A builder of heavy press brakes sells to shops that bend large plates. As the bend forms, the overhanging plate swings up. Two people now lift it by hand, and when it sags it spoils the angle. The firm wants a powered sheet follower: a front support that carries the plate up and down with the bend. One person must be able to move it along the bed.

Plates must not be marked, and offcuts fall on the unit. A power cut or emergency stop must leave the load held.

The press provides:
- a size 45 profile rail along the bed, its centreline 287 mm below the die's top;
- a flat machined face 392 mm below that line, 53 mm in front of the rail's mounting face;
- oil at 100 bar (160 at most), 40 L/min, on G1/2 hoses; 24 V; 400 V; air at 6 bar.

The bending edge lies 7 mm in front of the rail's mounting face with narrow dies, and 88 mm behind it with wide ones.

The firm cuts, folds, welds, machines, grinds and paints. It buys castings, forgings, mouldings, gears, heat treatment, electronics, and fluid and electric drives.

| Target | Value |
|---|---|
| Volume | 40 a year |
| Plate load | 500 kg, 1 m from the tilting axis |
| Following angle | 60° narrow dies, 45° wide |
| Following speed | 12°/s |
| Support from bending edge | to 1,550 mm; 1,900 mm for 2,000 mm plates |
| Length from rail's mounting face, except with 2,000 mm plates | 1,900 mm at most, where a gangway begins |
| Width along bed, over everything | 950 mm at most |
| Mass | 600 kg at most |
| Effort to move it along bed | 250 N at most |
| Parked, resists | 1 kN along bed |
| Crushing gaps | guarded to EN 12622 |
| Build cost | EUR 12,000 at most |

## Design

**1. The plate turns about the die, not about the support**

The plate turns about the bending edge, which moves 95 mm between narrow and wide dies. A plain hinged arm is the cheapest layout. With its hinge 185 mm out from a narrow die's edge and its rollers 77 mm above the hinge, it would lie 185 tan 60° − 77 (1/cos 60° − 1) = 243 mm too low at 60°. A curved guide centred on the edge would suit only one die width.

I therefore use two axes: a vertical slide and an arm that tilts on it. With wide dies the hinge is 280 mm from the edge, and 45° needs 248 mm of lift. I give the slide 250 mm. At 12°/s it must rise at about 100 mm/s, so I rate it at 120.

**2. Oil drives both axes**

Level, the plate asks 4.9 kN × 1 m. The arm's own weight brings that to about 5.8 kN·m.
- Air at 6 bar would need a bore of about 140 mm for the 5.8 / 0.641 = 9 kN that this takes, and would be springy under a moving plate.
- An electric drive needs a reducer, a brake and a servo amplifier on each axis, which works against the cost limit.
- The press already has oil, so two catalogue cylinders do the work.

*Tilt.* The bore is 63 mm. A reducing valve limits it to 45 bar, so it pushes 4.5 N/mm² × 3,117 mm² = 14 kN.

| Tilt | Lever | Available | Needed |
|---|---|---|---|
| 0° | 641 mm | 9.0 kN·m | 5.8 kN·m |
| 60° | 370 mm | 5.2 kN·m | 2.6 kN·m |

Full pump pressure would give 20 kN·m, over three times the need, so the reducing valve stays.

*Lift.* The bore is 50 mm. Plate, slide, arm and tilt cylinder weigh about 7.4 kN, or 38 bar. A counterbalance valve set to 70 bar holds 13.7 kN.

*Flow.* Following takes at most about 32 of the 40 L/min: 25 for the tilt and 7 for the lift, at the start of a wide-die bend.

**3. Hanging a long overhang on one rail**

The plate and the unit's own weight make about 7.7 kN·m about the rail. A second rail below would have to run parallel to the first along the whole bed. The press already has a flat face there, and the load always pushes towards it.

Two size 45 blocks on the rail therefore carry the weight and the outward pull. Two 100 mm steel wheels push on the lower face with 7.7 / 0.392 = 19.6 kN together. They sit in a rocker, which shares the force between them on an uneven bed.

Traverse is by hand; a motor would add cost for a move made once per job. A brake on one wheel would not hold the parked unit. With no plate on, the wheels press on the bed with only about 2.0 / 0.392 = 5 kN together. Even if the braked wheel had all of it, steel on steel at 0.15 would hold 0.15 × 5 = 0.75 kN, a quarter less than the 1 kN asked.

A bought spring clamp therefore grips the rail itself, between the two blocks. It is rated at 1.4 kN, with or without a plate. It opens only while a button valve on the press feeds it air, which costs an extra air line.

**4. A box that stays square**

The carriage is a box of S355 plates, 20 to 40 mm thick, screwed together. A welded box would need stress relief and one large machining set-up. A casting needs a pattern that 40 a year would hardly repay. Separate plates can each be milled flat on an ordinary machine.

The slide plate is 25 mm thick and carries two size 35 rails 440 mm apart. Their blocks stand 300 mm apart in height. Plate, arm and slide make about 5.6 kN·m about the lift cylinder's axis. Over 0.3 m that gives 19 kN for each pair, or about 9 kN a block.

The far guide plate is dowelled. The near one is screwed fast where the rails put it, so the two rails do not fight each other. A dowel in a slot of the top plate takes the outward pull at its head.

**5. A long arm that parks short**

A fixed arm with its last roller 1,900 mm from the bending edge would stand about 2,016 mm from the rail's mounting face, and always block the gangway. The roller track therefore slides 250 mm out of the arm, in steps of 50.
- Outer and middle channels are folded from 8 mm S235. The middle one runs on six acetal pads.
- A hand lever clamps the track, and a pilot on its hub rises into notches. The setting does not depend on friction alone.
- A bronze shoe at the track's root hooks under the lips of a T-slot, so a load at the tip cannot lift the root.

With 270 kg on the last roller and the track out, the outer channel carries 2.1 kN·m at the cylinder's bracket. Over 31,700 mm³ that is 66 N/mm² from the plate alone, against a yield point of 235. The track's own weight and fatigue at the bracket's welds are still to be worked out.

Two arms side by side would steady a wide plate better. The second arm and cylinder would add about 115 kg to the unit's 535 kg and pass the mass limit by 50 kg, so there is one arm.

**6. Rollers that spare the sheet**

Twenty-two polyamide rollers, 54 mm wide, stand at 75 mm pitch, alternately left and right. Steel rollers would mark the sheet.

Eighteen are 100 mm across. The four nearest the press are 80 mm, because the track's folded foot lies under them; a 100 mm roller would cut into it. Their axles sit 10 mm higher, which keeps all the tops in one plane. These four are plain polyamide like the rest.

**7. Hoses, cables and a safe stop**

- Pressure and return enter at the front plate's lower edge and rise through drilled galleries. Two hanging hose loops take them on to the slide.
- The press's air line ends at the underside of the rail clamp, which is reached from the side, below the spacers.
- The lift and tilt cylinders each have a counterbalance valve that shuts without pressure.
- All valve coils are fed from one 24 V supply that passes through the emergency stop. The sensors have their own.
- A height sensor and a hinge encoder close the two position loops.
- A folded shield keeps offcuts off the tilt valve's box. The hose loops and the open roller track have no cover in the model yet; dropped offcuts must show, before release, where they need one.

**How the pieces are made**

- Frame plates, lugs, lift and sensor brackets: cut from plate, milled, drilled and tapped.
- Hinge lugs: welded to their shelves, then bored. Hinge bosses: welded to the arm, then bored in line so that the encoder's spindle runs true.
- Channels, roller rails, covers, sheet brackets: laser cut and folded, with no tooling to pay for.
- Wheels, pins, axles, rollers, tubes: turned from bar or tube.
- Clamp post: sawn from square bar, milled and drilled.
- Manifolds: aluminium, cross drilled and plugged.
- Bought: cylinders, valves, guides, bearings, rail clamp, sensors, hoses, buffers.

**Assembly and service**

1. Fit supply elbows, spacers, guide blocks, rail clamp and rocker lug to the front plate. Tighten the clamp's screws with blocks and clamp on one length of rail, so that it grips without pulling sideways.
2. Add the bottom plate, lift manifold, height sensor, lift cylinder, pipes and back cover.
3. Run the guide plates onto the slide's rails, and lower slide and guides into the box.
4. Fix the guides, then close the box with side walls and top plate. Add the shelves and the tilt manifold with its valve.
5. Build rollers, track and arm on the bench. Hoist the arm in and push in the hinge pins, with a shim chosen for 0.1 mm of end play.
6. Fit the tilt cylinder, hoses, rocker, buffers and junction board.
7. Flush, bleed and load to 125 per cent.

The lift valve is reached with the slide raised and propped, after the back cover is off.

**Check against the brief**

| Target | Verdict |
|---|---|
| 40 a year | Met: no piece needs its own tooling |
| 500 kg at 1 m | Drives have margin as worked above; whole load path to be tested |
| 60° and 45° | Met: 243 and 248 mm of 250 mm lift |
| 12°/s | Flow suffices; following accuracy to be tested |
| Support 1,550 / 1,900 mm | Met: last roller at 1,750 / 2,000 mm |
| Length 1,900 mm | Met: 1,866 mm with the track in |
| Width 950 mm | Met: about 830 mm with hoses |
| Mass 600 kg | Estimated 535 kg without the missing guards, which leaves 65 kg for them; to be weighed |
| Effort 250 N | To be tested. One person must also hold the clamp's button while pushing, which a button fixed to the press does not allow along a whole bed; its valve has to move to the unit |
| Parked, 1 kN | The rail clamp is rated at 1.4 kN, 1.4 times the need, with or without a plate; to be tested |
| Load held without power | Valves and rail clamp close unpowered; to be tested |
| No marks on plates | To be tested |
| Crushing gaps | Missed: the gaps under arm and shelves are open, and nothing the press provides covers them. No unit may be released until it has guards of its own that close them to EN 12622 |
| EUR 12,000 | Not costed; bought parts, shop hours and guards have to be priced. Served by catalogue cylinders, folded channels, hand traverse and the bed's own face in place of a second rail |

Weak spots, all of them open:
- The lift has no reducing valve. Stalled under a clamped plate at 100 bar, it can put 19.6 − 2.5 = 17 kN on the arm's root, which may bend it permanently; at the press's limit of 160 bar it is 29 kN. A controller that stops both axes on a following error may act too late. The lift must get a reducing valve too, and the root be worked out at that valve's setting, before any release.
- The model lacks the guards for the crushing gaps. It has to be worked out how they keep the gaps under arm and shelves closed through 250 mm of lift and 60° of tilt, with the track in or out, and stay clear of the plate, the hose loops and the clamp lever.
- The hose loops hang about 70 mm beyond the near buffer, so the end stop must stand at buffer height only. The press's builder has yet to confirm that it can.

design.py (build123d, millimetres) builds the pieces and their assembly, and ends with product, the parts list, where each made piece names the folder of its shop programs. Its other words: bodies: what moves as one, the first standing still; joins: how the copies of a body hold; joints: a tree, each at 0 in the pose drawn; stops: copies that meet at the end of a range; loops: pins that close a linkage; cables: drawn only; order: each copy with the way it comes from, and how far; show: about six seconds of the product at work; stands: false if it is held, hung or bolted down; mounted: what a wall, door or bench holds; part_of: the larger machine; carries: the load of its use; yearly: how many are made in a year; spec: the ratings, loads, sizes and flows of such a product; drives: what moves each axis; tools: tool points with their payload. Part 1 of 4:

FILE: design.py
"""Hydraulic sheet follower for a heavy press brake.

x runs from the press bed toward the operator, y along the bed, z up. The carriage hangs on the bed's rail,
a slide rises on it, and the roller arm tilts on the slide.
"""
import math
from functools import cache

from build123d import *


UP, DOWN, OUT, IN, FAR, NEAR = (0, 0, 1), (0, 0, -1), (1, 0, 0), (-1, 0, 0), (0, 1, 0), (0, -1, 0)
SIDES = (-1, 1)
STANDING = (Align.CENTER, Align.CENTER, Align.MIN)

# Threads: major diameter -> pitch, tap drill. The pipe threads are ISO 228; M22 x 1.5 is that of an ISO 7789 cartridge.
G18, G38, G12, M22 = 9.728, 16.662, 20.955, 22
THREAD = {3: (0.5, 2.5), 4: (0.7, 3.3), 5: (0.8, 4.2), 6: (1, 5), 8: (1.25, 6.8), 10: (1.5, 8.5), 12: (1.75, 10.2), 16: (2, 14),
          G18: (0.907, 8.8), G38: (1.337, 15), G12: (1.814, 19), M22: (1.5, 20.5)}
PORT_DEEP = {G18: 9, G38: 13, G12: 16, M22: 13}
CLEAR = {3: 3.4, 4: 4.5, 5: 5.5, 6: 6.6, 8: 9, 10: 11, 12: 13.5, 16: 17.5}  # ISO 273
SINK = {8: 15, 10: 18, 12: 20}  # counterbores for ISO 4762
HEAD = {3: (5.5, 2.5), 4: (7, 3), 5: (8.5, 4), 6: (10, 5), 8: (13, 6), 10: (16, 8), 12: (18, 10), 16: (24, 14)}  # diameter, key
POINT = 0.3  # tip of a 118 degree drill, in diameters
CONE = 2.24  # head of ISO 10642, in diameters
WASHER_T = 3  # ISO 7089, M16

# Carriage box
HALF_W = 300
FRONT_T, FRONT_Z = 40, (60, 705)
BOX_X = 199  # operator-side edge of the walls
TOP_Z, BOTTOM_Z = (670, 705), (70, 110)
WALL_T = 25
WALL_Y = HALF_W - WALL_T / 2
EDGE_BREAK = 5
BAND_Z, BAND_DEEP = (465, 635), 5
POCKET_Y, POCKET_Z, RELIEF_DEEP, CORNER_R = 160, 400, 15, 20
RELIEF_Y, RELIEF_Z = 120, 215
WINDOW_Y, WINDOW_Z = (-130, -10), (240, 490)
HEM_Y, HEM_R = (-22, RELIEF_Y), 9.5  # notch in the lower edge
FACE_X, FACE_Y, FACE_Z = FRONT_T - 1, (-131, 2), (122, 250)  # milled face for the O-rings of the lift manifold
SWING_X, SWING_Y, SWING_Z = (12, 82), 105, 696  # room for the heel of the arm
SWING_STEP = (6, 700)  # x and z of a shallower step before it, over the counterbores
TOP_ROW_Z, BOTTOM_ROW_Z = sum(TOP_Z) / 2, sum(BOTTOM_Z) / 2
TOP_ROW = (-250, -150, -50, 50, 150, 250)
BOTTOM_ROW, BOTTOM_ROW_SUNK = (-250, -160, 160, 250), (0, 100)
WALL_SCREW_Z, WALL_SCREW_X = (175, 610), (81, 182)
DOWEL_Y, DOWEL_D, DOWEL_L = -218, 8, 32
DOWEL_SLOT_W, DOWEL_SLOT_L, DOWEL_SLOT_DEEP = DOWEL_D + 0.05, DOWEL_D + 2, 18
FRAME_TAP, FRAME_SEAT = 26, 24  # depth of the frame's M10 threads; metal under a sunk head
SLOT_W, SLOT_X, SLOT_Z = 26, 122, (332, 452)
SPARE_AT = (114, 167)  # second place for a buffer on the near wall
CABLE_HOLE_AT, CABLE_HOLE_D, CABLE_D, POWER_D, LANE = (105, 188), 40, 5, 7.5, 7
CHAIN_X, CHAIN_Y, CHAIN_T, CHAIN_DROP, CHAIN_SCREWS = (130, 190), (-140, -30), 5, 55, [(168, -120), (168, -50)]
# Spare tapped holes in the front plate: thread, depth of the face they stand on, places
SPARE_HOLES = [(6, 0, [(s * y, z) for s in SIDES for y in (160, 280) for z in (319, 354, 389)]),
               (8, 0, [(-110, 644), (110, 644)]),
               (4, 0, [(-37, 664), (-37, 644), (-45, 644), (-65, 644)]),
               (5, BAND_DEEP, [(100, 500), (50, 500)]),
               (8, BAND_DEEP, [(140, 475), (-260, 475)]),
               (5, RELIEF_DEEP, [(128, 432), (68, 432), (8, 432)])]

# Traverse: size 45 flanged blocks, for the rail on the press
TRAVERSE_Y, TRAVERSE_Z = 200, 575
SPACER_L, SPACER_H, SPACER_X, SPACER_LIP = 140, 130, 87, 4
SPACER_HOLES, SPACER_BORE, SPACER_BORE_DEEP = (100, 76), 76, 50
SPACER_RELIEF = 0.3  # beside the tongue, so that it alone seats on the front plate
B45_W, B45_H, B45_L, B45_CAP, B45_HOLES, B45_FLANGE = 120, 48, 97, 19, (80, 100), 13

# Rocker and wheels
ROCKER_X, WHEEL_X, WHEEL_Y = -34, -44, 175
WHEEL_D, WHEEL_Z, WHEEL_W = 100, 167, 32
STRAP_T, STRAP_R, STRAP_BACK, SHIM_T = 20, 25, 29, 2
ROCKER_PIN_D, CAP_D, CAP_T = 25, 35, 6
ROCKER_PIN_L = WHEEL_W + 2 * (SHIM_T + STRAP_T)
LUG_T, LUG_NOSE, LUG_FOOT, LUG_FOOT_T, LUG_SCREW_Y, BUSH_D = 27, 38, 100, 12, 28, 31
ROCKER_SWING, END_PLAY = 2.9, 0.3

# Rail clamp: its springs hold 1.4 kN along the bed. It stands between the guide blocks, on a post that brings it level with them
GRIP_L, GRIP_W, GRIP_ROOM, GRIP_HOLES, GRIP_THREAD, GRIP_PORT = 60, 120, 19, 26.5, 15, 30
GRIP_POST, GRIP_SUNK = 60, 10.5

# Buffers
BUFFER_AT, BUFFER_SQUARE, BUFFER_HOLES = (115, 616), 70, 50
BUFFER_BLOCK_T, BUFFER_PLATE_T, BUFFER_D, BUFFER_L = 35, 4, 50, 40

# Lift: size 35 rails on the slide, blocks on two guide plates.
# The plate turns about the die's edge, d from the hinge, so at a tilt a the lift gives d tan a - 77 (1 / cos a - 1).
LIFT_TRAVEL, DIE_REACH = 250, 185  # it follows to 60 degrees at this d, and to 45 degrees at d = 280
SLIDE_X, SLIDE_T, SLIDE_H = 202, 25, 750
SLIDE_BACK = SLIDE_X + SLIDE_T
RAIL_Y, RAIL_W, RAIL_H, RAIL_L, RAIL_SEAT = 220, 34, 29, 700, 2
RAIL_HOLES = [30 + 80 * k for k in range(9)]
B35_W, B35_H, B35_HOLES, B35_Z = 100, 48, (82, 62), (310, 610)
GUIDE_T, GUIDE_W, GUIDE_DATUM = 20, 110, 4
GUIDE_X = SLIDE_X + RAIL_SEAT - B35_H - GUIDE_T
GUIDE_SCREWS = (-35, 35)
RIB_Z, RIB_T, RIB_ROW = 375, 20, (-40, 0, 40)
RAIL_NOTCH_X, RAIL_NOTCH_W = 171, 50
NOTCH_Z = 688  # floor of the slide's notch for the arm
PASS_AT, PASS_D = (150, 395), 30  # cable way through the slide
HOIST_AT = [(-260, 660), (260, 660)]  # M16, for two hoist rings

# Lift cylinder, bore 50: its flange stands on the bottom plate, and its foot hangs through it
LIFT_AT, LIFT_BORE, LIFT_TUBE, LIFT_ROD_D, LIFT_PISTON_L, LIFT_GLAND_L = (107, 100), 50, 62, 25, 28, 35
LIFT_FOOT_Z, LIFT_FLOOR_Z, LIFT_FLANGE, LIFT_HOLES, LIFT_FEED_Y = 20, 34, (70, 104, 24), (48, 80), 33
LIFT_PORTS = {"A": (46, 222), "B": (0, 316)}  # y from its axis, and z
BRACKET_Z, BRACKET_T, BRACKET_W, BRACKET_H, BRACKET_HEEL = 355, 35, 60, 60, 40
BRACKET_HOLES = [(y, z) for y in (-16, 16) for z in (12, 48)]

# Height sensor: a tube behind the window, and a ring magnet that rides on the slide
SENSOR_AT, SENSOR_D, MAGNET_D, MAGNET_T, MAGNET_PCD = (83, 23), 25, 80, 9, 66
SENSOR_TOP = 590  # its dead end lies above the travel of the magnet
SENSOR_HEAD, SENSOR_FOOT_T, SENSOR_SCREWS, SENSOR_LEAD_Z = (36, 60), 12, (-25, 25), 150
CARRIER_Z, CARRIER_BLOCK_X, CARRIER_TOP = (240, 250), 135, 276
CARRIER_HEEL, CARRIER_SCREWS = (12, 20), (-20, 20)  # reaches over the back cover

# Valves: ISO 4401-03 face, along and across the spool
VALVE_PORTS = {"P": (0, 10.4), "T": (0, -10.4), "A": (8.8, 0), "B": (-8.7, 0)}
VALVE_SCREWS = [(21.5, -15.5), (21.5, 15.5), (-19, -16.25), (-19, 16.25)]
VALVE_PORT_D, VALVE_H, COIL_AT, PLUG_REACH = 6.5, 48, 58, 54
GALLERY_X, GALLERY_Y, SUPPLY_D, SUPPLY_H, SUPPLY_L = 22, (-57, -90), 20, 20, 45  # pressure, return
INLET_Y, GALLERY_D, GALLERY_L, FEED_D = (-48, -99), 14, 166, 11  # the galleries spread, for spanner room at the inlets
WORK_SHIFT = 2.5  # sets the galleries of A and B off their ports, for a wall of 3.5 to P and T
RING_BORE, RING_CORD, RING_SEAT = 14, 2, 1.5  # O-rings, squeezed by a quarter
LM_X, LM_Y, LM_Z = (FACE_X, 147), (-119, -8), (133, 238)  # lift manifold
LM_CHAMFER = 12  # clears the sensor's bracket and its screws when the slide is down
LM_VALVE, LM_SCREWS = (sum(GALLERY_Y) / 2, 205), [(y, z) for y in (-110, -37) for z in (165, 229)]
LM_WORK_X, LM_WORK_Y, LM_WORK_Z = 120, -22, {"A": 150, "B": 216}
LIFT_PIPE_D, LIFT_PIPE_WALL, LIFT_PIPE_R, LIFT_PIPE_SEAT = 12, 1.5, 24, 16
TM_T, TM_Y, TM_Z, TM_VALVE = 40, (-252, -92), (330, 525), (-172, 465)  # tilt manifold
TM_RETURN_X, TM_WORK_X, TM_A_Z, TM_INLET_Y, TM_INLET_Z, TM_DRAIN_Z = 13, 27, 412, (-135, -215), 367, 352
TM_SCREWS = [(y, z) for y in (-238, -106) for z in (440, 510)]
CAVITY_D, CAVITY_L = 19, 50  # of the reducing valve; its steps are one bore
BULKHEAD_X, BULKHEAD_D, HOSE_D, HOSE_LEAN, ELBOW_R = (62, 103), 22, 17, 27, 27

# Covers
SHEET_T, SHEET_R = 1.5, 1.5
VALVE_BOX, VALVE_BOX_AT = (228, 155, 80), (-174, 480)
VALVE_POSTS, VALVE_GLAND = [(-28, 30), (28, 30)], (98, 20)
SHIELD_T, SHIELD_Z, SHIELD_REACH, SHIELD_Y, SHIELD_SCREWS, SHIELD_SCREW_Z = 5, 586, 115, (-297, -165, -60), (-145, -80), 32
TERMINAL_BOX, TERMINAL_AT, TERMINAL_POSTS = (140, 200, 42), (120, 262), [(45, -80), (-45, 86)]
BOARD, BOARD_AT, BOARD_HOLES, BOARD_T, BOARD_STAND = (120, 90), (120, 285), (110, 80), 2.4, 8
BACK_T, BACK_W, BACK_Z, BACK_SCREWS = 3, 386, (72, 252), (-150, -50, 50, 150)  # shuts the box where the slide lifts off it
WAYS = {"valves": 7, "signals": 6, "lift valve": 4, "tilt valve": 4, "height": 3, "angle": 3, "arm down": 3, "parked": 3}
TERMINALS = {"valves": (31, -14), "signals": (10, 12), "lift valve": (-26, -14), "tilt valve": (-2, -14),
             "height": (50, 12), "angle": (-36, 12), "arm down": (-14, 12), "parked": (-51, 12)}
LAMPS, LIGHT_PIPE_D, LIGHT_PIPE_L = [(-24, 32), (27, 0)], 3, 30  # one for each rail
SOCKET_AT = [(60, 135), (60, -118)]
LOOP_Z, DROP_Y, SADDLE_EAR = (575, 362), 92, 22  # the slide's cables hang in a loop between these heights
SADDLE_AT, SLIDE_SADDLE_AT = [(PASS_AT[0], LOOP_Z[0]), (DROP_Y, 330)], [(PASS_AT[0], 450), (PASS_AT[0], 600)]

# Switches and encoder
PARK_AT, DOWN_Y, DOWN_X, DOWN_Z, DOWN_T = (115, 135), 55, 28, 680, 3
ENCODER_SCREWS, SPINDLE_D, SPINDLE_BORE = (-14, 14), 6, 14

# Hinge
HINGE_X, HINGE_Z, TILT_RANGE = 45, 785, 60
SHELF_T, SHELF_Y, SHELF_R, REBATE = 30, 138, 25, 5
SHELF_SCREWS, LEDGE_W, LEDGE_T = (175, 210, 245, 280), 7, 10  # the lug stands on this ledge, with room for a fillet on each side
SHELF_SPARE = [(18, 266), (18, 226)]
HINGE_LUG_T, HINGE_LUG_R, HINGE_LUG_TAIL = 15, 45, 30
HINGE_D, HINGE_ROOT, HINGE_CAP_T, HINGE_FLAT, HINGE_PCD = 40, 0.6, 10, 28, 70
BOSS_D, BOSS_SPIGOT, BOSS_L, BOSS_ROOM = 55, 46, 43, 34
PIVOT_BORE, PIVOT_D, PIVOT_W, PIVOT_RING_W, PIVOT_BALL, PIVOT_SHIM = 25, 42, 20, 16, 35.5, 2  # spherical plain bearing ISO 12240-1 E 25

# Arm, measured from the hinge
ARM_T, ARM_R = 8, 10
OUTER_W, OUTER_X, OUTER_Z, OUTER_EAR, OUTER_STEP = 184, (-40, 1275), (-76, 12), 42, (50, 21)
TRACK_W, TRACK_X, TRACK_Z, TRACK_FOOT_X, TRACK_FOOT_Z = 140, (-35, 1670), (-30, 62), (-10, 235), -17
TRACK_SHIM, TRACK_SHIM_W = 1.5, 30  # chosen to fill what the fold and the plate leave
MIDDLE_W, MIDDLE_X, MIDDLE_EAR_X, MIDDLE_EAR_Z = TRACK_W + 2 * (TRACK_SHIM + ARM_T), (687, 1674), 1591, 58
PAD_D, PAD_T, PAD_SPIGOT, PAD_X, PAD_Y = 36, 2, 14, (960, 1115, 1250), 42  # the middle channel slides on these
FLOOR_Z = OUTER_Z[0] + ARM_T
MIDDLE_Z = FLOOR_Z + PAD_T
MIDDLE_FLOOR_Z = MIDDLE_Z + ARM_T
TIP_AT, TRACK_SCREW_Z = (1645, 14), -12
AXLE_PITCH, FIRST_AXLE, ROLLER_TOP, ROLLER_W = 75, -10, 77, 54
SMALL_D, LARGE_D, SMALL_COUNT, ROLLER_COUNT = 80, 100, 4, 22
AXLE_D, SLEEVE_D, RING_T = 20, 25, 4
SPIGOT_D, SPIGOT_L = {10: 15, 12: 17}, 6  # by the axle's thread; they set the rollers' height
AXLE_L = TRACK_W - 2 * ARM_T
AXLES = [(FIRST_AXLE + k * AXLE_PITCH, ROLLER_TOP - (SMALL_D if k < SMALL_COUNT else LARGE_D) / 2) for k in range(ROLLER_COUNT)]
TRACK_SCREW_X = [AXLES[k][0] + AXLE_PITCH / 2 for k in (10, 13, 15)]  # between the axles' screws
BEARINGS = {"6004": (20, 27, 42, 12), "6804": (20, 23.8, 32, 7), "5005": (25, 34.5, 47, 30)}  # bore, inner ring, outside, width
WAY_X, WAY_L, WAY_W, WAY_H, WAY_GROOVE, WAY_FLOOR, WAY_SCREWS = -23, 500, 42, 27, 30, 10, (70, 270, 470)
WAY_LIP_X, WAY_NECK, WAY_SLOT_H = 105, 22, 7  # from here on it is a T-slot, which holds the track's root down
SHOE_X, SHOE_L, SHOE_W, SHOE_T, SHOE_HOLES = 140, 105, 66, 17, (75, 48)

# Extension and its clamp
EXTENSION, INDEX_PITCH, INDEX_D, INDEX_DEEP = 250, 50, 28, 3  # the hub's pilot rises into notches of the slot
KEEPER_X, CLAMP_X, TEE_L, TEE_W, TEE_T, TEE_SLOT, KEEPER_SCREWS = 985, 1115, 60, 70, 16, 20, (-13, 13)
NUT_L, NUT_TONGUE, NUT_SCREWS, NUT_PLAY, STOP_L, SHOULDER_L, TEE_PLAY, SLOT_PLAY = 100, 32, (-34, 38), 0.5, 20, 10, 1.2, 0.4
CLAMP_RELEASE, CLAMP_WASHER_T, COLLAR_D, COLLAR_T, LEVER_PILOT = 720, 2, 56, 4.5, 9
HUB_D, HUB_H, LEVER_DROP, LEVER_L, LEVER_D, LEVER_ANGLE, KNOB_D = 36, 36, 22, 95, 12, -40, 30

# Tilt cylinder, bore 63, its eyes with the bore, width and head of ISO 6982 size 32
EYE_AT, FOOT_AT = (772, -144), (275, 115)
EYE_D, EYE_W, EYE_R, EYE_BALL = 32, 32, 38, 46
EYE_LUG_T, EYE_LUG_R, EYE_LUG_L, EYE_LUG_BASE, EYE_LUG_SCREWS = 32, 27, 150, 24, (-55, 55)
EYE_LUG_Y = EYE_W / 2 + 0.5
SEAT_L, SEAT_W, SEAT_T, SEAT_H, SEAT_GAP, JACK_Z = 320, 100, 17, 41, 200, 29
TRIM = 4  # each way, 0.3 degrees of the arm
FOOT_LUG_L, FOOT_SEAT, FOOT_SCREWS = 80, 3, (-24, 24)
SEAL_W, SEAL_GROOVE, SEAL_SQUEEZE = 4.4, 5.4, 0.7
TILT_BORE, TILT_TUBE, TILT_ROD_D, TILT_PISTON_L, TILT_FLOOR, TILT_GLAND_L = 63, 75, 36, 40, 56, 45
RAM = (HINGE_X + EYE_AT[0] - FOOT_AT[0], HINGE_Z + EYE_AT[1] - FOOT_AT[1])
RAM_L, RAM_ANGLE = math.hypot(*RAM), math.degrees(math.atan2(RAM[1], RAM[0]))
BARREL_L, BANJO_AT, BANJO_DROP = 693, 636, 80
BANJO_LEAN = 30  # hose B stands upright on the cylinder half way through its swing
PIPE_Y, PIPE_D, PIPE_KINK, PIPE_SAG, PIPE_NUT = 67, 10, 470, 16, 32
HOLDER_X, HOLDER_Y, HOLDER_Z, HOLDER_PORT = (40, 135), (-60, 82), (-52, 38), 62  # counterbalance valve block; its ports are near the pin, so they move little


# ---------------------------------------------------------------- features

def aim(point, way, x=None):
    """A place whose z axis points along way."""
    return Plane(point, x_dir=x or (FAR if way[0] else OUT), z_dir=way).location


def grid(a, b):
    return [(i * a / 2, j * b / 2) for i in SIDES for j in SIDES]


def circle_of(count, d, start=0):
    return [(d / 2 * math.cos(a), d / 2 * math.sin(a)) for a in (math.radians(start + 360 * k / count) for k in range(count))]


def slab(x, y, z, mode=Mode.ADD):
    with Locations((sum(x) / 2, sum(y) / 2, sum(z) / 2)):
        Box(abs(x[1] - x[0]), abs(y[1] - y[0]), abs(z[1] - z[0]), mode=mode)


def both(size):
    return (-size / 2, size / 2)


def post(points, way, d, length, mode=Mode.ADD):
    with Locations(*[aim(p, way) for p in points]):
        Cylinder(d / 2, length, align=STANDING, mode=mode)


def drill(points, way, d, depth):
    post(points, way, d, depth, Mode.SUBTRACT)


def pointed(points, way, d, depth):
    """A hole that ends in the drill's point."""
    drill(points, way, d, depth)
    with Locations(*[aim(Vector(p) + Vector(way) * depth, way) for p in points]):
        Cone(d / 2, 0, POINT * d, align=STANDING, mode=Mode.SUBTRACT)


def tap(points, way, size, depth):
    """A blind thread, drilled three pitches deeper."""
    pitch, core = THREAD[size]
    drill(points, way, size, depth)
    drill(points, way, core, depth + math.ceil(3 * pitch))


def port(point, way, size=G38):
    tap([point], way, size, PORT_DEEP[size])


def counterbore(points, way, size, through, sunk):
    drill(points, way, CLEAR[size], through)
    drill(points, way, SINK[size], sunk)


def lead_in(points, way, d, size):
    """A 45 degree chamfer in the mouth of a hole."""
    with Locations(*[aim(p, way) for p in points]):
        Cone(d / 2 + size, d / 2, size, align=STANDING, mode=Mode.SUBTRACT)


def countersink(points, way, size, through):
    drill(points, way, CLEAR[size], through)
    lead_in(points, way, CLEAR[size], (CONE * size - CLEAR[size]) / 2)


def outline(plane, corners):
    """A sketch through corners (u, v), or (u, v, radius) where they are rounded."""
    with BuildSketch(plane) as sketch:
        Polygon(*[c[:2] for c in corners], align=None)
        for u, v, *radius in corners:
            if radius:
                fillet(sketch.vertices().sort_by_distance((u, v, 0))[0], radius[0])
    return sketch.sketch


def window(plane, u, v, radius):
    return outline(plane, [(u[0], v[0], radius), (u[1], v[0], radius), (u[1], v[1], radius), (u[0], v[1], radius)])


def mirrored(half):
    """A whole outline from its half at positive u."""
    return half + [(-u, *rest) for u, *rest in reversed(half)]


def turn(profile, axis=Axis.Z, plane=Plane.XZ):
    """Revolves a half section (radius, height)."""
    revolve(outline(plane, profile), axis)


def hexagon(across, z0, z1, mode=Mode.ADD):
    with BuildSketch(Plane.XY.offset(z0)) as sketch:
        RegularPolygon(across / 2, 6, major_radius=False)
    extrude(sketch.sketch, z1 - z0, mode=mode)


def flange(start, end, t, r, height, ears=0, way=1):
    """A square bend along the edge from start to end of a sheet on z = 0 to t. It stands to the right of that edge, up or down."""
    along = Vector(end[0] - start[0], end[1] - start[1])
    outward = Vector(along.Y, -along.X).normalized()
    plane = Plane((*start, 0 if way > 0 else t), x_dir=outward, z_dir=outward.cross(Vector(0, 0, way)))
    with BuildSketch(plane) as section:
        with Locations((0, r + t)):
            Circle(r + t)
            Circle(r, mode=Mode.SUBTRACT)
        Rectangle(r + t, r + t, align=(Align.MIN, Align.MIN), mode=Mode.INTERSECT)
        with Locations((r, r + t)):
            Rectangle(t, height - r - t, align=(Align.MIN, Align.MIN))
    extrude(section.sketch, along.length, dir=along.normalized())
    if ears:
        leg = outline(plane, [(r, r + 2 * t), (r + t, r + 2 * t), (r + t, height), (r, height)])
        extrude(Pos(along.normalized() * -ears) * leg, along.length + 2 * ears, dir=along.normalized())


def across_x(x):
    """Sketch plane with u = y, v = z; it extrudes toward +x."""
    return Plane.YZ.offset(x)


def across_y(y):
    """Sketch plane with u = x, v = z; it extrudes toward -y."""
    return Plane.XZ.offset(-y)


# ---------------------------------------------------------------- carriage

RIB_SCREWS = [(s * RAIL_Y + y, RIB_Z) for s in SIDES for y in RIB_ROW]
SUNK_SCREWS = [(y, TOP_ROW_Z) for y in TOP_ROW] + RIB_SCREWS + [(y, BOTTOM_ROW_Z) for y in BOTTOM_ROW_SUNK]
BAND_SCREWS = [(s * WALL_Y, WALL_SCREW_Z[1]) for s in SIDES]
PROUD_SCREWS = [(y, BOTTOM_ROW_Z) for y in BOTTOM_ROW] + [(s * WALL_Y, WALL_SCREW_Z[0]) for s in SIDES]
SPACER_SCREWS = [(s * TRAVERSE_Y + y, TRAVERSE_Z + z) for s in SIDES for y, z in grid(*SPACER_HOLES)]
LUG_SCREWS = [(s * LUG_SCREW_Y, WHEEL_Z + LUG_T / 2) for s in SIDES]
DECK_SCREWS = [(x, s * WALL_Y) for s in SIDES for x in WALL_SCREW_X] + [(GUIDE_X + GUIDE_T / 2, s * RAIL_Y + y) for s in SIDES for y in GUIDE_SCREWS]
GUIDE_DOWEL, NEAR_DOWEL = (GUIDE_X + GUIDE_T / 2, RAIL_Y), (GUIDE_X + GUIDE_T / 2, -RAIL_Y)
LIFT_SCREWS = [(LIFT_AT[0] + x, LIFT_AT[1] + y) for x, y in grid(*LIFT_HOLES)]
SENSOR_BOLTS = [(SENSOR_AT[0] + x, SENSOR_AT[1]) for x in SENSOR_SCREWS]
GRIP_SCREWS = [(y, TRAVERSE_Z + z) for y, z in grid(GRIP_HOLES, GRIP_HOLES)]
LM_PORTS = {name: (LM_VALVE[0] + v, LM_VALVE[1] - u) for name, (u, v) in VALVE_PORTS.items()}
BUFFER_SCREWS = [(BUFFER_AT[0] + x, BUFFER_AT[1] + z) for x, z in grid(BUFFER_HOLES, BUFFER_HOLES)]
BOARD_SCREWS = [(BOARD_AT[0] + x, BOARD_AT[1] + z) for x, z in grid(*BOARD_HOLES)]
TERMINAL_SCREWS = [(TERMINAL_AT[0] + x, TERMINAL_AT[1] + z) for x, z in TERMINAL_POSTS]


def make_front_plate():
    z0, z1 = FRONT_Z
    cut = Mode.SUBTRACT
    with BuildPart() as part:
        slab((0, FRONT_T), both(2 * HALF_W), FRONT_Z)
        chamfer(part.edges().filter_by(Axis.Y).group_by(Axis.X)[0], EDGE_BREAK)
        band = mirrored([(POCKET_Y, POCKET_Z, CORNER_R), (POCKET_Y, BAND_Z[0]), (HALF_W, BAND_Z[0]), (HALF_W, BAND_Z[1])])
        extrude(outline(across_x(0), band), BAND_DEEP, dir=OUT, mode=cut)
        extrude(window(across_x(0), both(2 * POCKET_Y), (POCKET_Z, BAND_Z[0]), CORNER_R), RELIEF_DEEP, dir=OUT, mode=cut)
        for s in SIDES:  # room for the wheels
            relief = [(s * RELIEF_Y, z0), (s * HALF_W, z0), (s * HALF_W, RELIEF_Z), (s * RELIEF_Y, RELIEF_Z, CORNER_R)]
            extrude(outline(across_x(0), relief), RELIEF_DEEP, dir=OUT, mode=cut)
        extrude(window(across_x(0), WINDOW_Y, WINDOW_Z, CORNER_R), FRONT_T, dir=OUT, mode=cut)
        extrude(window(across_x(0), HEM_Y, (z0 - 20, BOTTOM_Z[0]), HEM_R), FRONT_T, dir=OUT, mode=cut)
        for x, z in (SWING_STEP, (SWING_X[0], SWING_Z)):
            extrude(window(across_x(x), both(2 * SWING_Y), (z, z1 + 20), 7), FRONT_T, dir=OUT, mode=cut)
        extrude(window(across_x(FACE_X), FACE_Y, FACE_Z, 10), FRONT_T, dir=OUT, mode=cut)
        counterbore([(0, *p) for p in SUNK_SCREWS], OUT, 10, FRONT_T, 10.5)
        counterbore([(0, *p) for p in BAND_SCREWS], OUT, 10, FRONT_T, FRONT_T - FRAME_SEAT)
        drill([(0, *p) for p in PROUD_SCREWS], OUT, CLEAR[10], FRONT_T)
        counterbore([(FRONT_T, *p) for p in SPACER_SCREWS + LUG_SCREWS], IN, 12, FRONT_T, 13)
        drill([(0, DOWEL_Y, z) for z in (TOP_ROW_Z, BOTTOM_ROW_Z)], OUT, DOWEL_D + 0.02, FRONT_T)
        for size, face, places in SPARE_HOLES:
            tap([(face, *p) for p in places], OUT, size, 2 * size)
        tap([(FRONT_T, y - SADDLE_EAR, z) for y, z in SADDLE_AT], IN, 5, 11)
        tap([(FACE_X, *p) for p in LM_SCREWS], IN, 8, 15)
        counterbore([(FRONT_T, *p) for p in GRIP_SCREWS], IN, 10, FRONT_T, GRIP_SUNK)
        for name, inlet, outlet in zip("PT", INLET_Y, GALLERY_Y):  # from the lower edge past the lift manifold to the sill
            port((GALLERY_X, inlet, z0), UP, G12)
            port((GALLERY_X, outlet, WINDOW_Z[0]), DOWN)
            drill([(GALLERY_X, inlet, z0)], tuple(Vector(0, outlet - inlet, WINDOW_Z[0] - z0).normalized()), GALLERY_D, GALLERY_L)
            pointed([(FACE_X, *LM_PORTS[name])], IN, FEED_D, FACE_X - GALLERY_X + 3)
    return part.part


def deck(thickness, back=BOX_X):
    """What the top and the bottom plate have in common: an outline with notches for the rails, and dowel holes."""
    notch = [(RAIL_Y - RAIL_NOTCH_W / 2, back), (RAIL_Y - RAIL_NOTCH_W / 2, RAIL_NOTCH_X, 10),
             (RAIL_Y + RAIL_NOTCH_W / 2, RAIL_NOTCH_X, 10), (RAIL_Y + RAIL_NOTCH_W / 2, BOX_X)]
    corners = mirrored(notch + [(HALF_W, BOX_X), (HALF_W, FRONT_T)])
    extrude(outline(Plane.XY, [(x, y, *r) for y, x, *r in corners]), thickness, dir=UP)
    drill([(FRONT_T, DOWEL_Y, thickness / 2)], OUT, DOWEL_D - 0.02, DOWEL_L / 2 + 4)
    drill([(*GUIDE_DOWEL, 0)], UP, DOWEL_D + 0.02, thickness)


def make_top_plate():
    t = TOP_Z[1] - TOP_Z[0]
    with BuildPart() as part:
        deck(t)
        extrude(window(Plane.XY.offset(SWING_Z - TOP_Z[0]), (0, SWING_X[1]), both(2 * SWING_Y), 10), t, dir=UP, mode=Mode.SUBTRACT)
        counterbore([(*p, t) for p in DECK_SCREWS], DOWN, 10, t, t - FRAME_SEAT)
        tap([(FRONT_T, y, t / 2) for y in TOP_ROW], OUT, 10, FRAME_TAP)
        with BuildSketch():  # holds the near guide's dowel against the pull of the slide, and leaves it free along the bed
            with Locations(NEAR_DOWEL):
                SlotOverall(DOWEL_SLOT_L, DOWEL_SLOT_W, rotation=90)
        extrude(amount=DOWEL_SLOT_DEEP, mode=Mode.SUBTRACT)
    return part.part


def make_bottom_plate():
    t, back = BOTTOM_Z[1] - BOTTOM_Z[0], BOX_X - BACK_T
    with BuildPart() as part:
        deck(t, back)
        counterbore([(*p, 0) for p in DECK_SCREWS + LIFT_SCREWS], UP, 10, t, t - FRAME_SEAT)
        tap([(FRONT_T, y, t / 2) for y in BOTTOM_ROW + BOTTOM_ROW_SUNK], OUT, 10, FRAME_TAP)
        drill([(*LIFT_AT, 0)], UP, LIFT_TUBE + 0.3, t)  # pilot of the lift cylinder
        drill([(LIFT_AT[0], LIFT_AT[1] + LIFT_FEED_Y, 0)], UP, 14, t)  # for its feed tube
        counterbore([(*p, 0) for p in SENSOR_BOLTS], UP, 8, t, t - FRAME_SEAT)
        tap([(*p, 0) for p in CHAIN_SCREWS], UP, 8, 18)
        tap([(back, y, t / 2) for y in BACK_SCREWS], IN, 4, 12)
        drill([(*p, 0) for p in SOCKET_AT], UP, 14.5, t)
        drill([(*p, 0) for p in SOCKET_AT], UP, 16, 14)  # M16 x 1.5
    return part.part


def wall():
    """A side wall on y = 0 to WALL_T, with its threads for the frame."""
    slab((FRONT_T, BOX_X), (0, WALL_T), (BOTTOM_Z[1], TOP_Z[0]))
    tap([(FRONT_T, WALL_T / 2, z) for z in WALL_SCREW_Z], OUT, 10, FRAME_TAP)
    tap([(x, WALL_T / 2, BOTTOM_Z[1]) for x in WALL_SCREW_X], UP, 10, FRAME_TAP)
    tap([(x, WALL_T / 2, TOP_Z[0]) for x in WALL_SCREW_X], DOWN, 10, FRAME_TAP)


def make_near_wall():
    with BuildPart() as part:
        wall()
        with BuildSketch(across_y(WALL_T)):
            with Locations(*[(FRONT_T, z) for z in SLOT_Z]):
                SlotOverall(2 * (SLOT_X - FRONT_T), SLOT_W)
        extrude(amount=WALL_T, mode=Mode.SUBTRACT)
        spare = [(SPARE_AT[0] + x, SPARE_AT[1] + z) for x, z in grid(BUFFER_HOLES, BUFFER_HOLES)]
        tap([(x, 0, z) for x, z in BUFFER_SCREWS + spare], FAR, 6, 15)
    return part.part


def make_far_wall():
    with BuildPart() as part:
        wall()
        tap([(x, WALL_T, z) for x, z in BUFFER_SCREWS + TERMINAL_SCREWS], NEAR, 6, 15)
        tap([(x, WALL_T, z) for x, z in BOARD_SCREWS], NEAR, 3, 8)
        for face, way in ((0, FAR), (WALL_T, NEAR)):
            mouth = [(CABLE_HOLE_AT[0], face, CABLE_HOLE_AT[1])]
            drill(mouth, way, CABLE_HOLE_D, WALL_T)
            lead_in(mouth, way, CABLE_HOLE_D, 2)
        drill([(PARK_AT[0], 0, PARK_AT[1])], FAR, 12, WALL_T)  # M12 x 1, for the parking switch
    return part.part


def make_guide_plate():
    """Both blocks bear against its shoulder, which puts them in line."""
    z0, z1 = BOTTOM_Z[1], TOP_Z[0]
    with BuildPart() as part:
        slab(both(GUIDE_T), both(GUIDE_W), (z0, z1))
        slab((0, GUIDE_T / 2 + GUIDE_DATUM), (B35_W / 2, GUIDE_W / 2), (z0, z1))
        blocks = [(y, at + z) for at in B35_Z for y, z in grid(*B35_HOLES)]
        drill([(-GUIDE_T / 2, *p) for p in blocks + [(y, RIB_Z) for y in GUIDE_SCREWS]], OUT, CLEAR[10], GUIDE_T)
        for z, way in ((z0, UP), (z1, DOWN)):
            tap([(0, y, z) for y in GUIDE_SCREWS], way, 10, FRAME_TAP)
            drill([(0, 0, z)], way, DOWEL_D - 0.02, DOWEL_L / 2 + 4)
    return part.part


def make_rib():
    length = GUIDE_X - FRONT_T
    with BuildPart() as part:
        slab((0, length), both(GUIDE_W), both(RIB_T))
        tap([(0, y, 0) for y in RIB_ROW], OUT, 10, FRAME_TAP)
        tap([(length, y, 0) for y in GUIDE_SCREWS], IN, 10, 20)
    return part.part


def make_spacer():
    """Its tongue bears on the shoulder of the band, and its lips locate the guide block."""
    tongue = BAND_Z[1] - TRAVERSE_Z
    with BuildPart() as part:
        slab((-SPACER_X - SPACER_LIP, -SPACER_RELIEF), both(SPACER_L), both(SPACER_H))
        slab((-SPACER_RELIEF, BAND_DEEP), both(SPACER_L), (-tongue, tongue))
        slab((-SPACER_X - SPACER_LIP, -SPACER_X), both(SPACER_L), both(B45_W + 0.2), Mode.SUBTRACT)
        tap([(-SPACER_X, *p) for p in grid(*B45_HOLES)], OUT, 10, 27)  # M10 passes the M12 threads of an ISO 12090-1 block
        tap([(BAND_DEEP, *p) for p in grid(*SPACER_HOLES)], IN, 12, 28)
        drill([(BAND_DEEP, 0, 0)], IN, SPACER_BORE, SPACER_BORE_DEEP)
    return part.part


def make_clamp_post():
    """Long screws run through it from the front plate into the rail clamp."""
    length = SPACER_X + BAND_DEEP
    with BuildPart() as part:
        Box(GRIP_POST, GRIP_POST, length, align=STANDING)
        drill([(*p, 0) for p in grid(GRIP_HOLES, GRIP_HOLES)], UP, CLEAR[10], length)
    return part.part


def make_rocker_lug():
    nose = WHEEL_X - STRAP_R
    half = [(LUG_FOOT, 0), (LUG_FOOT, -LUG_FOOT_T), (LUG_NOSE, -LUG_FOOT_T, 25), (LUG_NOSE, nose, 15)]
    with BuildPart() as part:
        extrude(outline(Plane.XY, [(x, y, *r) for y, x, *r in mirrored(half)]), LUG_T, dir=UP)
        drill([(ROCKER_X, 0, LUG_T)], DOWN, BUSH_D, LUG_T)
        lead_in([(ROCKER_X, 0, LUG_T)], DOWN, BUSH_D, 1)
        tap([(0, s * LUG_SCREW_Y, LUG_T / 2) for s in SIDES], IN, 12, 23)
    return part.part


def make_rocker_strap():
    offset = WHEEL_X - ROCKER_X
    pins = [(0, 0)] + [(offset, s * WHEEL_Y) for s in SIDES]
    with BuildPart() as part:
        with BuildSketch():
            with Locations(*pins[1:]):
                Circle(STRAP_R)
            back = [(offset - STRAP_R, WHEEL_Y), (offset - STRAP_R, -WHEEL_Y), (offset + STRAP_R, -WHEEL_Y), (STRAP_BACK + 1, 0, 300), (offset + STRAP_R, WHEEL_Y)]
            add(outline(Plane.XY, back))
        extrude(amount=STRAP_T)
        drill([(*p, STRAP_T) for p in pins], DOWN, ROCKER_PIN_D, STRAP_T)
        lead_in([(*p, STRAP_T) for p in pins], DOWN, ROCKER_PIN_D, 1)
    return part.part


def shaft(d, length, edge=1):
    turn([(0, 0), (d / 2 - edge, 0), (d / 2, edge), (d / 2, length - edge), (d / 2 - edge, length), (0, length)])


def make_rocker_pin():
    with BuildPart() as part:
        shaft(ROCKER_PIN_D - 0.02, ROCKER_PIN_L)
        tap([(0, 0, 0)], UP, 8, 18)
        tap([(0, 0, ROCKER_PIN_L)], DOWN, 8, 18)
    return part.part


def make_pin_cap():
    with BuildPart() as part:
        turn([(0, 0), (CAP_D / 2, 0), (CAP_D / 2, CAP_T, 3), (0, CAP_T)])
        countersink([(0, 0, CAP_T)], DOWN, 8, CAP_T)
    return part.part


def make_wheel_shim():
    """Its hub bears on the inner ring only."""
    bore, hub = ROCKER_PIN_D / 2 + 0.1, BEARINGS["5005"][1] / 2 - 0.5
    with BuildPart() as part:
        turn([(bore, 0), (STRAP_R - 1, 0), (STRAP_R - 1, SHIM_T - 0.5), (hub, SHIM_T - 0.5), (hub, SHIM_T), (bore, SHIM_T)])
    return part.part


def make_rocker_bush():
    bore, r, collar = ROCKER_PIN_D / 2 + 0.04, BUSH_D / 2 + 0.03, WHEEL_W + SHIM_T - LUG_T - END_PLAY
    with BuildPart() as part:
        turn([(bore, 0), (r - 0.5, 0), (r, 0.5), (r, LUG_T), (21, LUG_T), (21, LUG_T + collar), (bore + 0.5, LUG_T + collar), (bore, LUG_T + collar - 0.5)])
    return part.part


def make_wheel():
    """Its lip rests on the outer ring of one full roller bearing."""
    _, _, outside, deep = BEARINGS["5005"]
    r, seat, lip = WHEEL_D / 2, outside / 2 - 0.01, outside / 2 - 2.5
    with BuildPart() as part:
        turn([(lip, deep), (seat, deep), (seat, 0.5), (seat + 0.5, 0), (r - 1, 0), (r, 1), (r, WHEEL_W - 1), (r - 1, WHEEL_W), (lip, WHEEL_W)])
    return part.part


def make_wheel_tube():
    """Fills the lip's height over the inner ring."""
    bore, ring, _, deep = BEARINGS["5005"]
    return make_ring(bore + 0.4, ring - 1, WHEEL_W - deep)


def make_buffer_block():
    with BuildPart() as part:
        Box(BUFFER_SQUARE, BUFFER_SQUARE, BUFFER_BLOCK_T, align=STANDING)
        drill([(*p, 0) for p in grid(BUFFER_HOLES, BUFFER_HOLES)], UP, CLEAR[6], BUFFER_BLOCK_T)
    return part.part


def make_chain_bracket():
    """Takes the end link of the press's energy chain and two hose clamps, so that nothing hangs on the ports and sockets."""
    t, (x0, x1), (y0, y1) = CHAIN_T, CHAIN_X, CHAIN_Y
    with BuildPart() as part:
        extrude(outline(Plane.XY, [(x0 + 2 * t, y0), (x1, y0, 8), (x1, y1, 8), (x0 + 2 * t, y1)]), t, dir=UP)
        flange((x0 + 2 * t, y1), (x0 + 2 * t, y0), t, t, CHAIN_DROP, way=-1)
        drill([(*p, 0) for p in CHAIN_SCREWS], UP, CLEAR[8], t)
        drill([(x0, (y0 + y1) / 2 + y, z - 29) for pitch in (30, 80) for y, z in grid(pitch, 20)], OUT, CLEAR[6], t)
    return part.part


# ---------------------------------------------------------------- oil ways

def plugged(galleries):
    """Cross drillings (mouth, way, depth), each shut by a plug."""
    for point, way, depth in galleries:
        port(point, way, G18)
        pointed([point], way, 8.5, depth + 4)


def ring_seat(points, way):
    drill(points, way, RING_BORE + 2 * RING_CORD, RING_SEAT)


LM_GALLERIES = [*[((LM_WORK_X, LM_Y[1], z), NEAR, LM_Y[1] - LM_VALVE[0]) for z in LM_WORK_Z.values()],
                ((LM_WORK_X, LM_VALVE[0], LM_Z[0]), UP, LM_PORTS["A"][1] - WORK_SHIFT - LM_Z[0])]


def make_lift_manifold():
    """Pressure and return come from the front plate and go straight through to the valve; A and B leave beside it."""
    x0, x1 = LM_X
    supply = [(x0, *LM_PORTS[name]) for name in "PT"]
    with BuildPart() as part:
        slab(LM_X, LM_Y, LM_Z)
        chamfer(part.edges().filter_by(Axis.X).group_by(Axis.Z)[-1].sort_by(Axis.Y)[-1], LM_CHAMFER)
        ring_seat(supply, OUT)
        pointed(supply, OUT, 10.5, 66)
        for name, (y, z) in LM_PORTS.items():
            pointed([(x1, y, z)], IN, VALVE_PORT_D, 45 if name in "PT" else x1 - LM_WORK_X)
        plugged(LM_GALLERIES)
        for z in LM_WORK_Z.values():
            port((x1, LM_WORK_Y, z), IN)
            pointed([(x1, LM_WORK_Y, z)], IN, 7.5, x1 - LM_WORK_X)
        tap([(x1, LM_VALVE[0] + v, LM_VALVE[1] - u) for u, v in VALVE_SCREWS], IN, 5, 11)
        drill([(x0, *p) for p in LM_SCREWS], OUT, CLEAR[8], x1 - x0)
    return part.part


PIPE_LEGS = {name: (LIFT_AT[1] + y - LM_WORK_Y - LIFT_PIPE_SEAT, z - LM_WORK_Z[name] - LIFT_PIPE_SEAT) for name, (y, z) in LIFT_PORTS.items()}


def lift_pipe(along, rise):
    """Its bend takes up what manifold and cylinder stand off; each end is straight for two lengths of its nut."""
    with BuildLine(Plane.XZ) as path:
        FilletPolyline((0, 0), (0, along), (rise, along), radius=LIFT_PIPE_R)
    with BuildSketch() as section:
        Circle(LIFT_PIPE_D / 2)
        Circle(LIFT_PIPE_D / 2 - LIFT_PIPE_WALL, mode=Mode.SUBTRACT)
    sweep(section.sketch, path.line)


def make_raise_pipe():
    with BuildPart() as part:
        lift_pipe(*PIPE_LEGS["A"])
    return part.part


def make_lower_pipe():
    with BuildPart() as part:
        lift_pipe(*PIPE_LEGS["B"])
    return part.part


TM_PORTS = {name: (TM_VALVE[0] - u, TM_VALVE[1] - v) for name, (u, v) in VALVE_PORTS.items()}
TM_A_Y, CAVITY_AT = TM_PORTS["A"][0] - WORK_SHIFT, (TM_T / 2, TM_VALVE[0], TM_Z[0])
TM_GALLERIES = [((TM_RETURN_X, TM_Y[0], TM_PORTS["T"][1]), FAR, TM_VALVE[0] - TM_Y[0]),  # T
                ((TM_RETURN_X, TM_Y[0], TM_DRAIN_Z), FAR, TM_VALVE[0] - TM_Y[0] - 6),  # relief of the reducing valve, into T
                ((TM_T / 2, TM_Y[1], TM_INLET_Z), NEAR, TM_Y[1] - TM_VALVE[0] - 6),  # P
                ((TM_WORK_X, TM_A_Y, TM_Z[1]), DOWN, TM_Z[1] - TM_A_Z),  # A
                *[((TM_RETURN_X, TM_INLET_Y[1], z), way, (TM_Z[1] - TM_Z[0]) / 2) for z, way in zip(TM_Z, (UP, DOWN))]]  # T, drilled from both ends
VALVE_BOX_SCREWS = [(VALVE_BOX_AT[0] + y, VALVE_BOX_AT[1] + z) for y, z in VALVE_POSTS]


def make_tilt_manifold():
    """Pressure and return come in under the valve box, and pressure passes the reducing valve; A leaves at the near end and B at the far end."""
    with BuildPart() as part:
        slab((0, TM_T), TM_Y, TM_Z)
        for x, y in zip((TM_T / 2, TM_RETURN_X), TM_INLET_Y):
            port((TM_T, y, TM_INLET_Z), IN)
            pointed([(TM_T, y, TM_INLET_Z)], IN, 9, TM_T - x)
        port(CAVITY_AT, UP, M22)
        drill([CAVITY_AT], UP, CAVITY_D, CAVITY_L)
        pointed([CAVITY_AT], UP, CAVITY_D - 0.5, CAVITY_L + 1)
        pointed([CAVITY_AT], UP, 11, TM_PORTS["P"][1] - TM_Z[0] + 3)
        for name, x in (("P", TM_T / 2), ("T", TM_RETURN_X), ("A", TM_WORK_X), ("B", TM_WORK_X)):
            pointed([(TM_T, *TM_PORTS[name])], IN, VALVE_PORT_D, TM_T - x)
        plugged(TM_GALLERIES)
        for point, way, depth in (((TM_WORK_X, TM_Y[0], TM_A_Z), FAR, TM_A_Y - TM_Y[0]), ((TM_WORK_X, TM_Y[1], TM_VALVE[1]), NEAR, TM_Y[1] - TM_PORTS["B"][0] + 4)):
            port(point, way)
            pointed([point], way, 7.5, depth)
        tap([(TM_T, TM_VALVE[0] - u, TM_VALVE[1] - v) for u, v in VALVE_SCREWS], IN, 5, 11)
        tap([(TM_T, *p) for p in VALVE_BOX_SCREWS], IN, 6, 15)
        counterbore([(TM_T, *p) for p in TM_SCREWS], IN, 8, TM_T, 9)
    return part.part


# ---------------------------------------------------------------- covers

def tray(width, length, depth, posts):
    """A folded cover, lying on its face."""
    x, y = width / 2 - SHEET_T - SHEET_R, length / 2 - SHEET_T - SHEET_R
    slab((-x, x), (-y, y), (0, SHEET_T))
    corners = [(-x, -y), (x, -y), (x, y), (-x, y)]
    for k in range(4):
        flange(corners[k], corners[(k + 1) % 4], SHEET_T, SHEET_R, depth, ears=SHEET_R - 0.6 if k % 2 == 0 else SHEET_R + SHEET_T)
    drill([(*p, 0) for p in posts], UP, CLEAR[6], SHEET_T)


def make_valve_cover():
    with BuildPart() as part:
        tray(*VALVE_BOX[:2], VALVE_BOX[2] - SHEET_T, [(-u, v) for u, v in VALVE_POSTS])
    return part.part


def make_valve_back():
    u, v = TM_VALVE[0] - VALVE_BOX_AT[0], TM_VALVE[1] - VALVE_BOX_AT[1]
    with BuildPart() as part:
        extrude(window(Plane.XY, both(VALVE_BOX[0]), both(VALVE_BOX[1]), 1), SHEET_T, dir=UP)
        extrude(window(Plane.XY, (u - 38, u + 38), (v - 26, v + 26), 3), SHEET_T, dir=UP, mode=Mode.SUBTRACT)
        drill([(*p, 0) for p in VALVE_POSTS], UP, CLEAR[6], SHEET_T)
        drill([(*VALVE_GLAND, 0)], UP, 16.5, SHEET_T)
    return part.part

LAMP_HOLES = [(BOARD_AT[0] - TERMINAL_AT[0] - u, BOARD_AT[1] - TERMINAL_AT[1] + v) for u, v in LAMPS]


def make_terminal_cover():
    with BuildPart() as part:
        tray(*TERMINAL_BOX, TERMINAL_POSTS)
        drill([(*p, 0) for p in LAMP_HOLES], UP, LIGHT_PIPE_D + 0.2, SHEET_T)
    return part.part


def make_back_cover():
    with BuildPart() as part:
        extrude(window(Plane.XY, both(BACK_W), BACK_Z, 5), BACK_T, dir=UP)
        countersink([(y, BOTTOM_ROW_Z, BACK_T) for y in BACK_SCREWS], DOWN, 4, BACK_T)
    return part.part


def make_shield():
    """Keeps dropped offcuts off the valve box."""
    t, reach, (tip, root, end) = SHIELD_T, SHIELD_REACH, SHIELD_Y
    with BuildPart() as part:
        plan = [(2 * t, end), (2 * t, root), (reach - 75, root), (reach - 36, root - 30), (reach - 6, tip, 2), (reach, tip, 2), (reach, root - 6),
                (reach - 3 * t, root - 6), (reach - 3 * t, root), (reach - 2 * t, root), (reach - 2 * t, end)]
        extrude(outline(Plane.XY, plan), t, dir=UP)
        flange((2 * t, end), (2 * t, root), t, t, 45)
        flange((reach - 2 * t, root), (reach - 2 * t, end), t, t, 24)
        drill([(0, y, SHIELD_SCREW_Z) for y in SHIELD_SCREWS], OUT, CLEAR[6], t)
    return part.part


def make_switch_bracket():
    t = DOWN_T
    with BuildPart() as part:
        extrude(outline(Plane.XY, [(2 * t, -25), (DOWN_X + 16, -25, 5), (DOWN_X + 16, 25, 5), (2 * t, 25)]), t, dir=UP)
        flange((2 * t, 25), (2 * t, -25), t, t, 40, way=-1)
        drill([(DOWN_X, 0, 0)], UP, 12.5, t)
        drill([(0, s * 15, t - 26) for s in SIDES], OUT, CLEAR[6], t)
    return part.part


def make_junction_board():
    with BuildPart() as part:
        Box(*BOARD, BOARD_T, align=STANDING)
        drill([(*p, 0) for p in grid(*BOARD_HOLES)], UP, 3.2, BOARD_T)
    return part.part


# ---------------------------------------------------------------- slide

SHELF_Z = SLIDE_H - SHELF_T
RAIL_SCREWS = [(s * RAIL_Y, z) for s in SIDES for z in RAIL_HOLES]
SHELF_BOLTS = [(s * y, SHELF_Z + SHELF_T / 2) for s in SIDES for y in SHELF_SCREWS]
BRACKET_BOLTS = [(LIFT_AT[1] + y, BRACKET_Z + z) for y, z in BRACKET_HOLES]
FOOT_BOLTS = [(s * (EYE_LUG_Y + EYE_LUG_T / 2), FOOT_AT[1] + z) for s in SIDES for z in FOOT_SCREWS]
SHEET_SCREWS = [(y, SHIELD_Z + SHIELD_SCREW_Z) for y in SHIELD_SCREWS] + [(DOWN_Y + s * 15, DOWN_Z + DOWN_T - 26) for s in SIDES]
TOOLING_HOLES = [(s * 120, z) for s in SIDES for z in (40, 180, 560, 660)]
CARRIER_BOLTS = [(SENSOR_AT[1] + y, CARRIER_TOP - CARRIER_HEEL[1] / 2) for y in CARRIER_SCREWS]
MAGNET_SCREWS = circle_of(6, MAGNET_PCD, 30)


def make_slide_plate():
    cut = Mode.SUBTRACT
    with BuildPart() as part:
        extrude(outline(across_x(0), mirrored([(HALF_W, 0), (HALF_W, SLIDE_H), (SHELF_Y, SLIDE_H), (SHELF_Y, NOTCH_Z, 12)])), SLIDE_T, dir=OUT)
        slab((0, REBATE), both(2 * HALF_W), (SHELF_Z, SLIDE_H), cut)
        for s in SIDES:
            seat = (s * RAIL_Y - RAIL_W / 2 - 0.1, s * RAIL_Y + RAIL_W / 2 + 0.1)
            slab((0, RAIL_SEAT), seat, (0, SHELF_Z), cut)
        key = (FOOT_AT[1] - FOOT_LUG_L / 2 - 0.05, FOOT_AT[1] + FOOT_LUG_L / 2 + 0.05)  # takes the thrust of the tilt cylinder
        extrude(window(across_x(SLIDE_T - FOOT_SEAT), (-62, 62), key, 10), FOOT_SEAT, dir=OUT, mode=cut)
        tap([(RAIL_SEAT, *p) for p in RAIL_SCREWS], OUT, 8, 15)
        tap([(SLIDE_T, *p) for p in TM_SCREWS], IN, 8, 16)
        drill([(0, *p) for p in TOOLING_HOLES + CARRIER_BOLTS], OUT, CLEAR[8], SLIDE_T)
        drill([(0, *p) for p in HOIST_AT], OUT, 16, SLIDE_T)
        drill([(0, *p) for p in SHELF_BOLTS + BRACKET_BOLTS], OUT, CLEAR[12], SLIDE_T)
        counterbore([(0, *p) for p in FOOT_BOLTS], OUT, 12, SLIDE_T, 12.5)
        tap([(SLIDE_T, *p) for p in SHEET_SCREWS], IN, 6, 12)
        tap([(SLIDE_T, y - SADDLE_EAR, z) for y, z in SLIDE_SADDLE_AT], IN, 5, 11)
        tap([(0, PASS_AT[0] + SADDLE_EAR, LOOP_Z[1])], OUT, 5, 11)
        for face, way in ((0, OUT), (SLIDE_T, IN)):
            drill([(face, *PASS_AT)], way, PASS_D, SLIDE_T)
            lead_in([(face, *PASS_AT)], way, PASS_D, 2)
    return part.part


def shelf(side):
    length, step = SLIDE_X + REBATE, SHELF_Y + HINGE_LUG_T
    edge = side * (step - LEDGE_W)
    extrude(outline(Plane.XY, [(0, edge), (0, side * HALF_W, SHELF_R), (length, side * HALF_W), (length, edge)]), SHELF_T, dir=UP)
    slab((0, length), (0, side * step), (LEDGE_T, SHELF_T), Mode.SUBTRACT)
    tap([(length, side * y, SHELF_T / 2) for y in SHELF_SCREWS], IN, 12, 30)


def make_near_shelf():
    with BuildPart() as part:
        shelf(-1)
    return part.part


def make_far_shelf():
    with BuildPart() as part:
        shelf(1)
        tap([(*p, SHELF_T) for p in SHELF_SPARE], DOWN, 8, 16)
    return part.part


HINGE_SCREWS = circle_of(3, HINGE_PCD, 90)


def make_hinge_lug():
    foot, tail = SHELF_Z + LEDGE_T - HINGE_Z, SLIDE_X + REBATE - HINGE_X
    top = (tail, SLIDE_H + HINGE_LUG_TAIL - HINGE_Z)
    touch = math.atan2(top[1], top[0]) + math.acos(HINGE_LUG_R / math.hypot(*top))
    crown = (HINGE_LUG_R * math.cos(touch), HINGE_LUG_R * math.sin(touch))
    with BuildPart() as part:
        with BuildSketch(across_y(HINGE_LUG_T / 2)):
            with BuildLine():
                Polyline((-HINGE_LUG_R, 0), (-HINGE_LUG_R, foot), (tail, foot), top, crown)
                RadiusArc((-HINGE_LUG_R, 0), crown, HINGE_LUG_R)
            make_face()
        extrude(amount=HINGE_LUG_T, dir=NEAR)
        drill([(0, -HINGE_LUG_T / 2, 0)], FAR, HINGE_D, HINGE_LUG_T)
        for s in SIDES:
            lead_in([(0, s * HINGE_LUG_T / 2, 0)], (0, -s, 0), HINGE_D, 1)
        drill([(x, -HINGE_LUG_T / 2, z) for x, z in HINGE_SCREWS], FAR, 10, HINGE_LUG_T)
    return part.part


PIVOT_Y = OUTER_W / 2 + BOSS_L - PIVOT_W / 2
HINGE_STEP = SHELF_Y + HINGE_LUG_T - OUTER_W / 2 - BOSS_L - PIVOT_SHIM
HINGE_PIN_L, HINGE_RELIEF = HINGE_STEP + PIVOT_SHIM + PIVOT_W + 1, (PIVOT_BORE - 0.8, 1.3)


def hinge_pin():
    """A stub pin in one piece with its cap; the cap bears on z = 0, and the step on the shim of the bearing."""
    r, journal, neck, step = HINGE_D / 2 - 0.015, PIVOT_BORE / 2 - 0.01, HINGE_RELIEF[0] / 2, -HINGE_STEP
    turn([(0, -HINGE_PIN_L), (journal - 1, -HINGE_PIN_L), (journal, 1 - HINGE_PIN_L), (journal, step - HINGE_RELIEF[1]), (neck, step - HINGE_RELIEF[1]), (neck, step),
          (r - 1, step), (r, step + 1), (r, 0, HINGE_ROOT), (HINGE_LUG_R - 1, 0), (HINGE_LUG_R - 1, HINGE_CAP_T - 0.5), (HINGE_LUG_R - 1.5, HINGE_CAP_T), (0, HINGE_CAP_T)])
    slab(both(100), (-HINGE_LUG_R, -HINGE_FLAT), (0, HINGE_CAP_T), Mode.SUBTRACT)
    drill([(*p, 0) for p in HINGE_SCREWS], UP, CLEAR[10], HINGE_CAP_T)


def make_hinge_pin():
    with BuildPart() as part:
        hinge_pin()
    return part.part


def make_encoder_pin():
    with BuildPart() as part:
        hinge_pin()
        drill([(0, 0, HINGE_CAP_T)], DOWN, SPINDLE_BORE, HINGE_CAP_T + HINGE_PIN_L)
        tap([(0, y, HINGE_CAP_T) for y in ENCODER_SCREWS], DOWN, 3, 8)
    return part.part


def make_lift_bracket():
    back = SLIDE_X - LIFT_AT[0]
    with BuildPart() as part:
        side = [(-25, 0), (back, 0), (back, BRACKET_H), (back - BRACKET_HEEL, BRACKET_H), (back - BRACKET_HEEL, BRACKET_T, 20), (-25, BRACKET_T)]
        extrude(outline(across_y(BRACKET_W / 2), side), BRACKET_W, dir=NEAR)
        drill([(0, 0, 0)], UP, CLEAR[16], BRACKET_T)
        tap([(back, *p) for p in BRACKET_HOLES], IN, 12, 25)
    return part.part
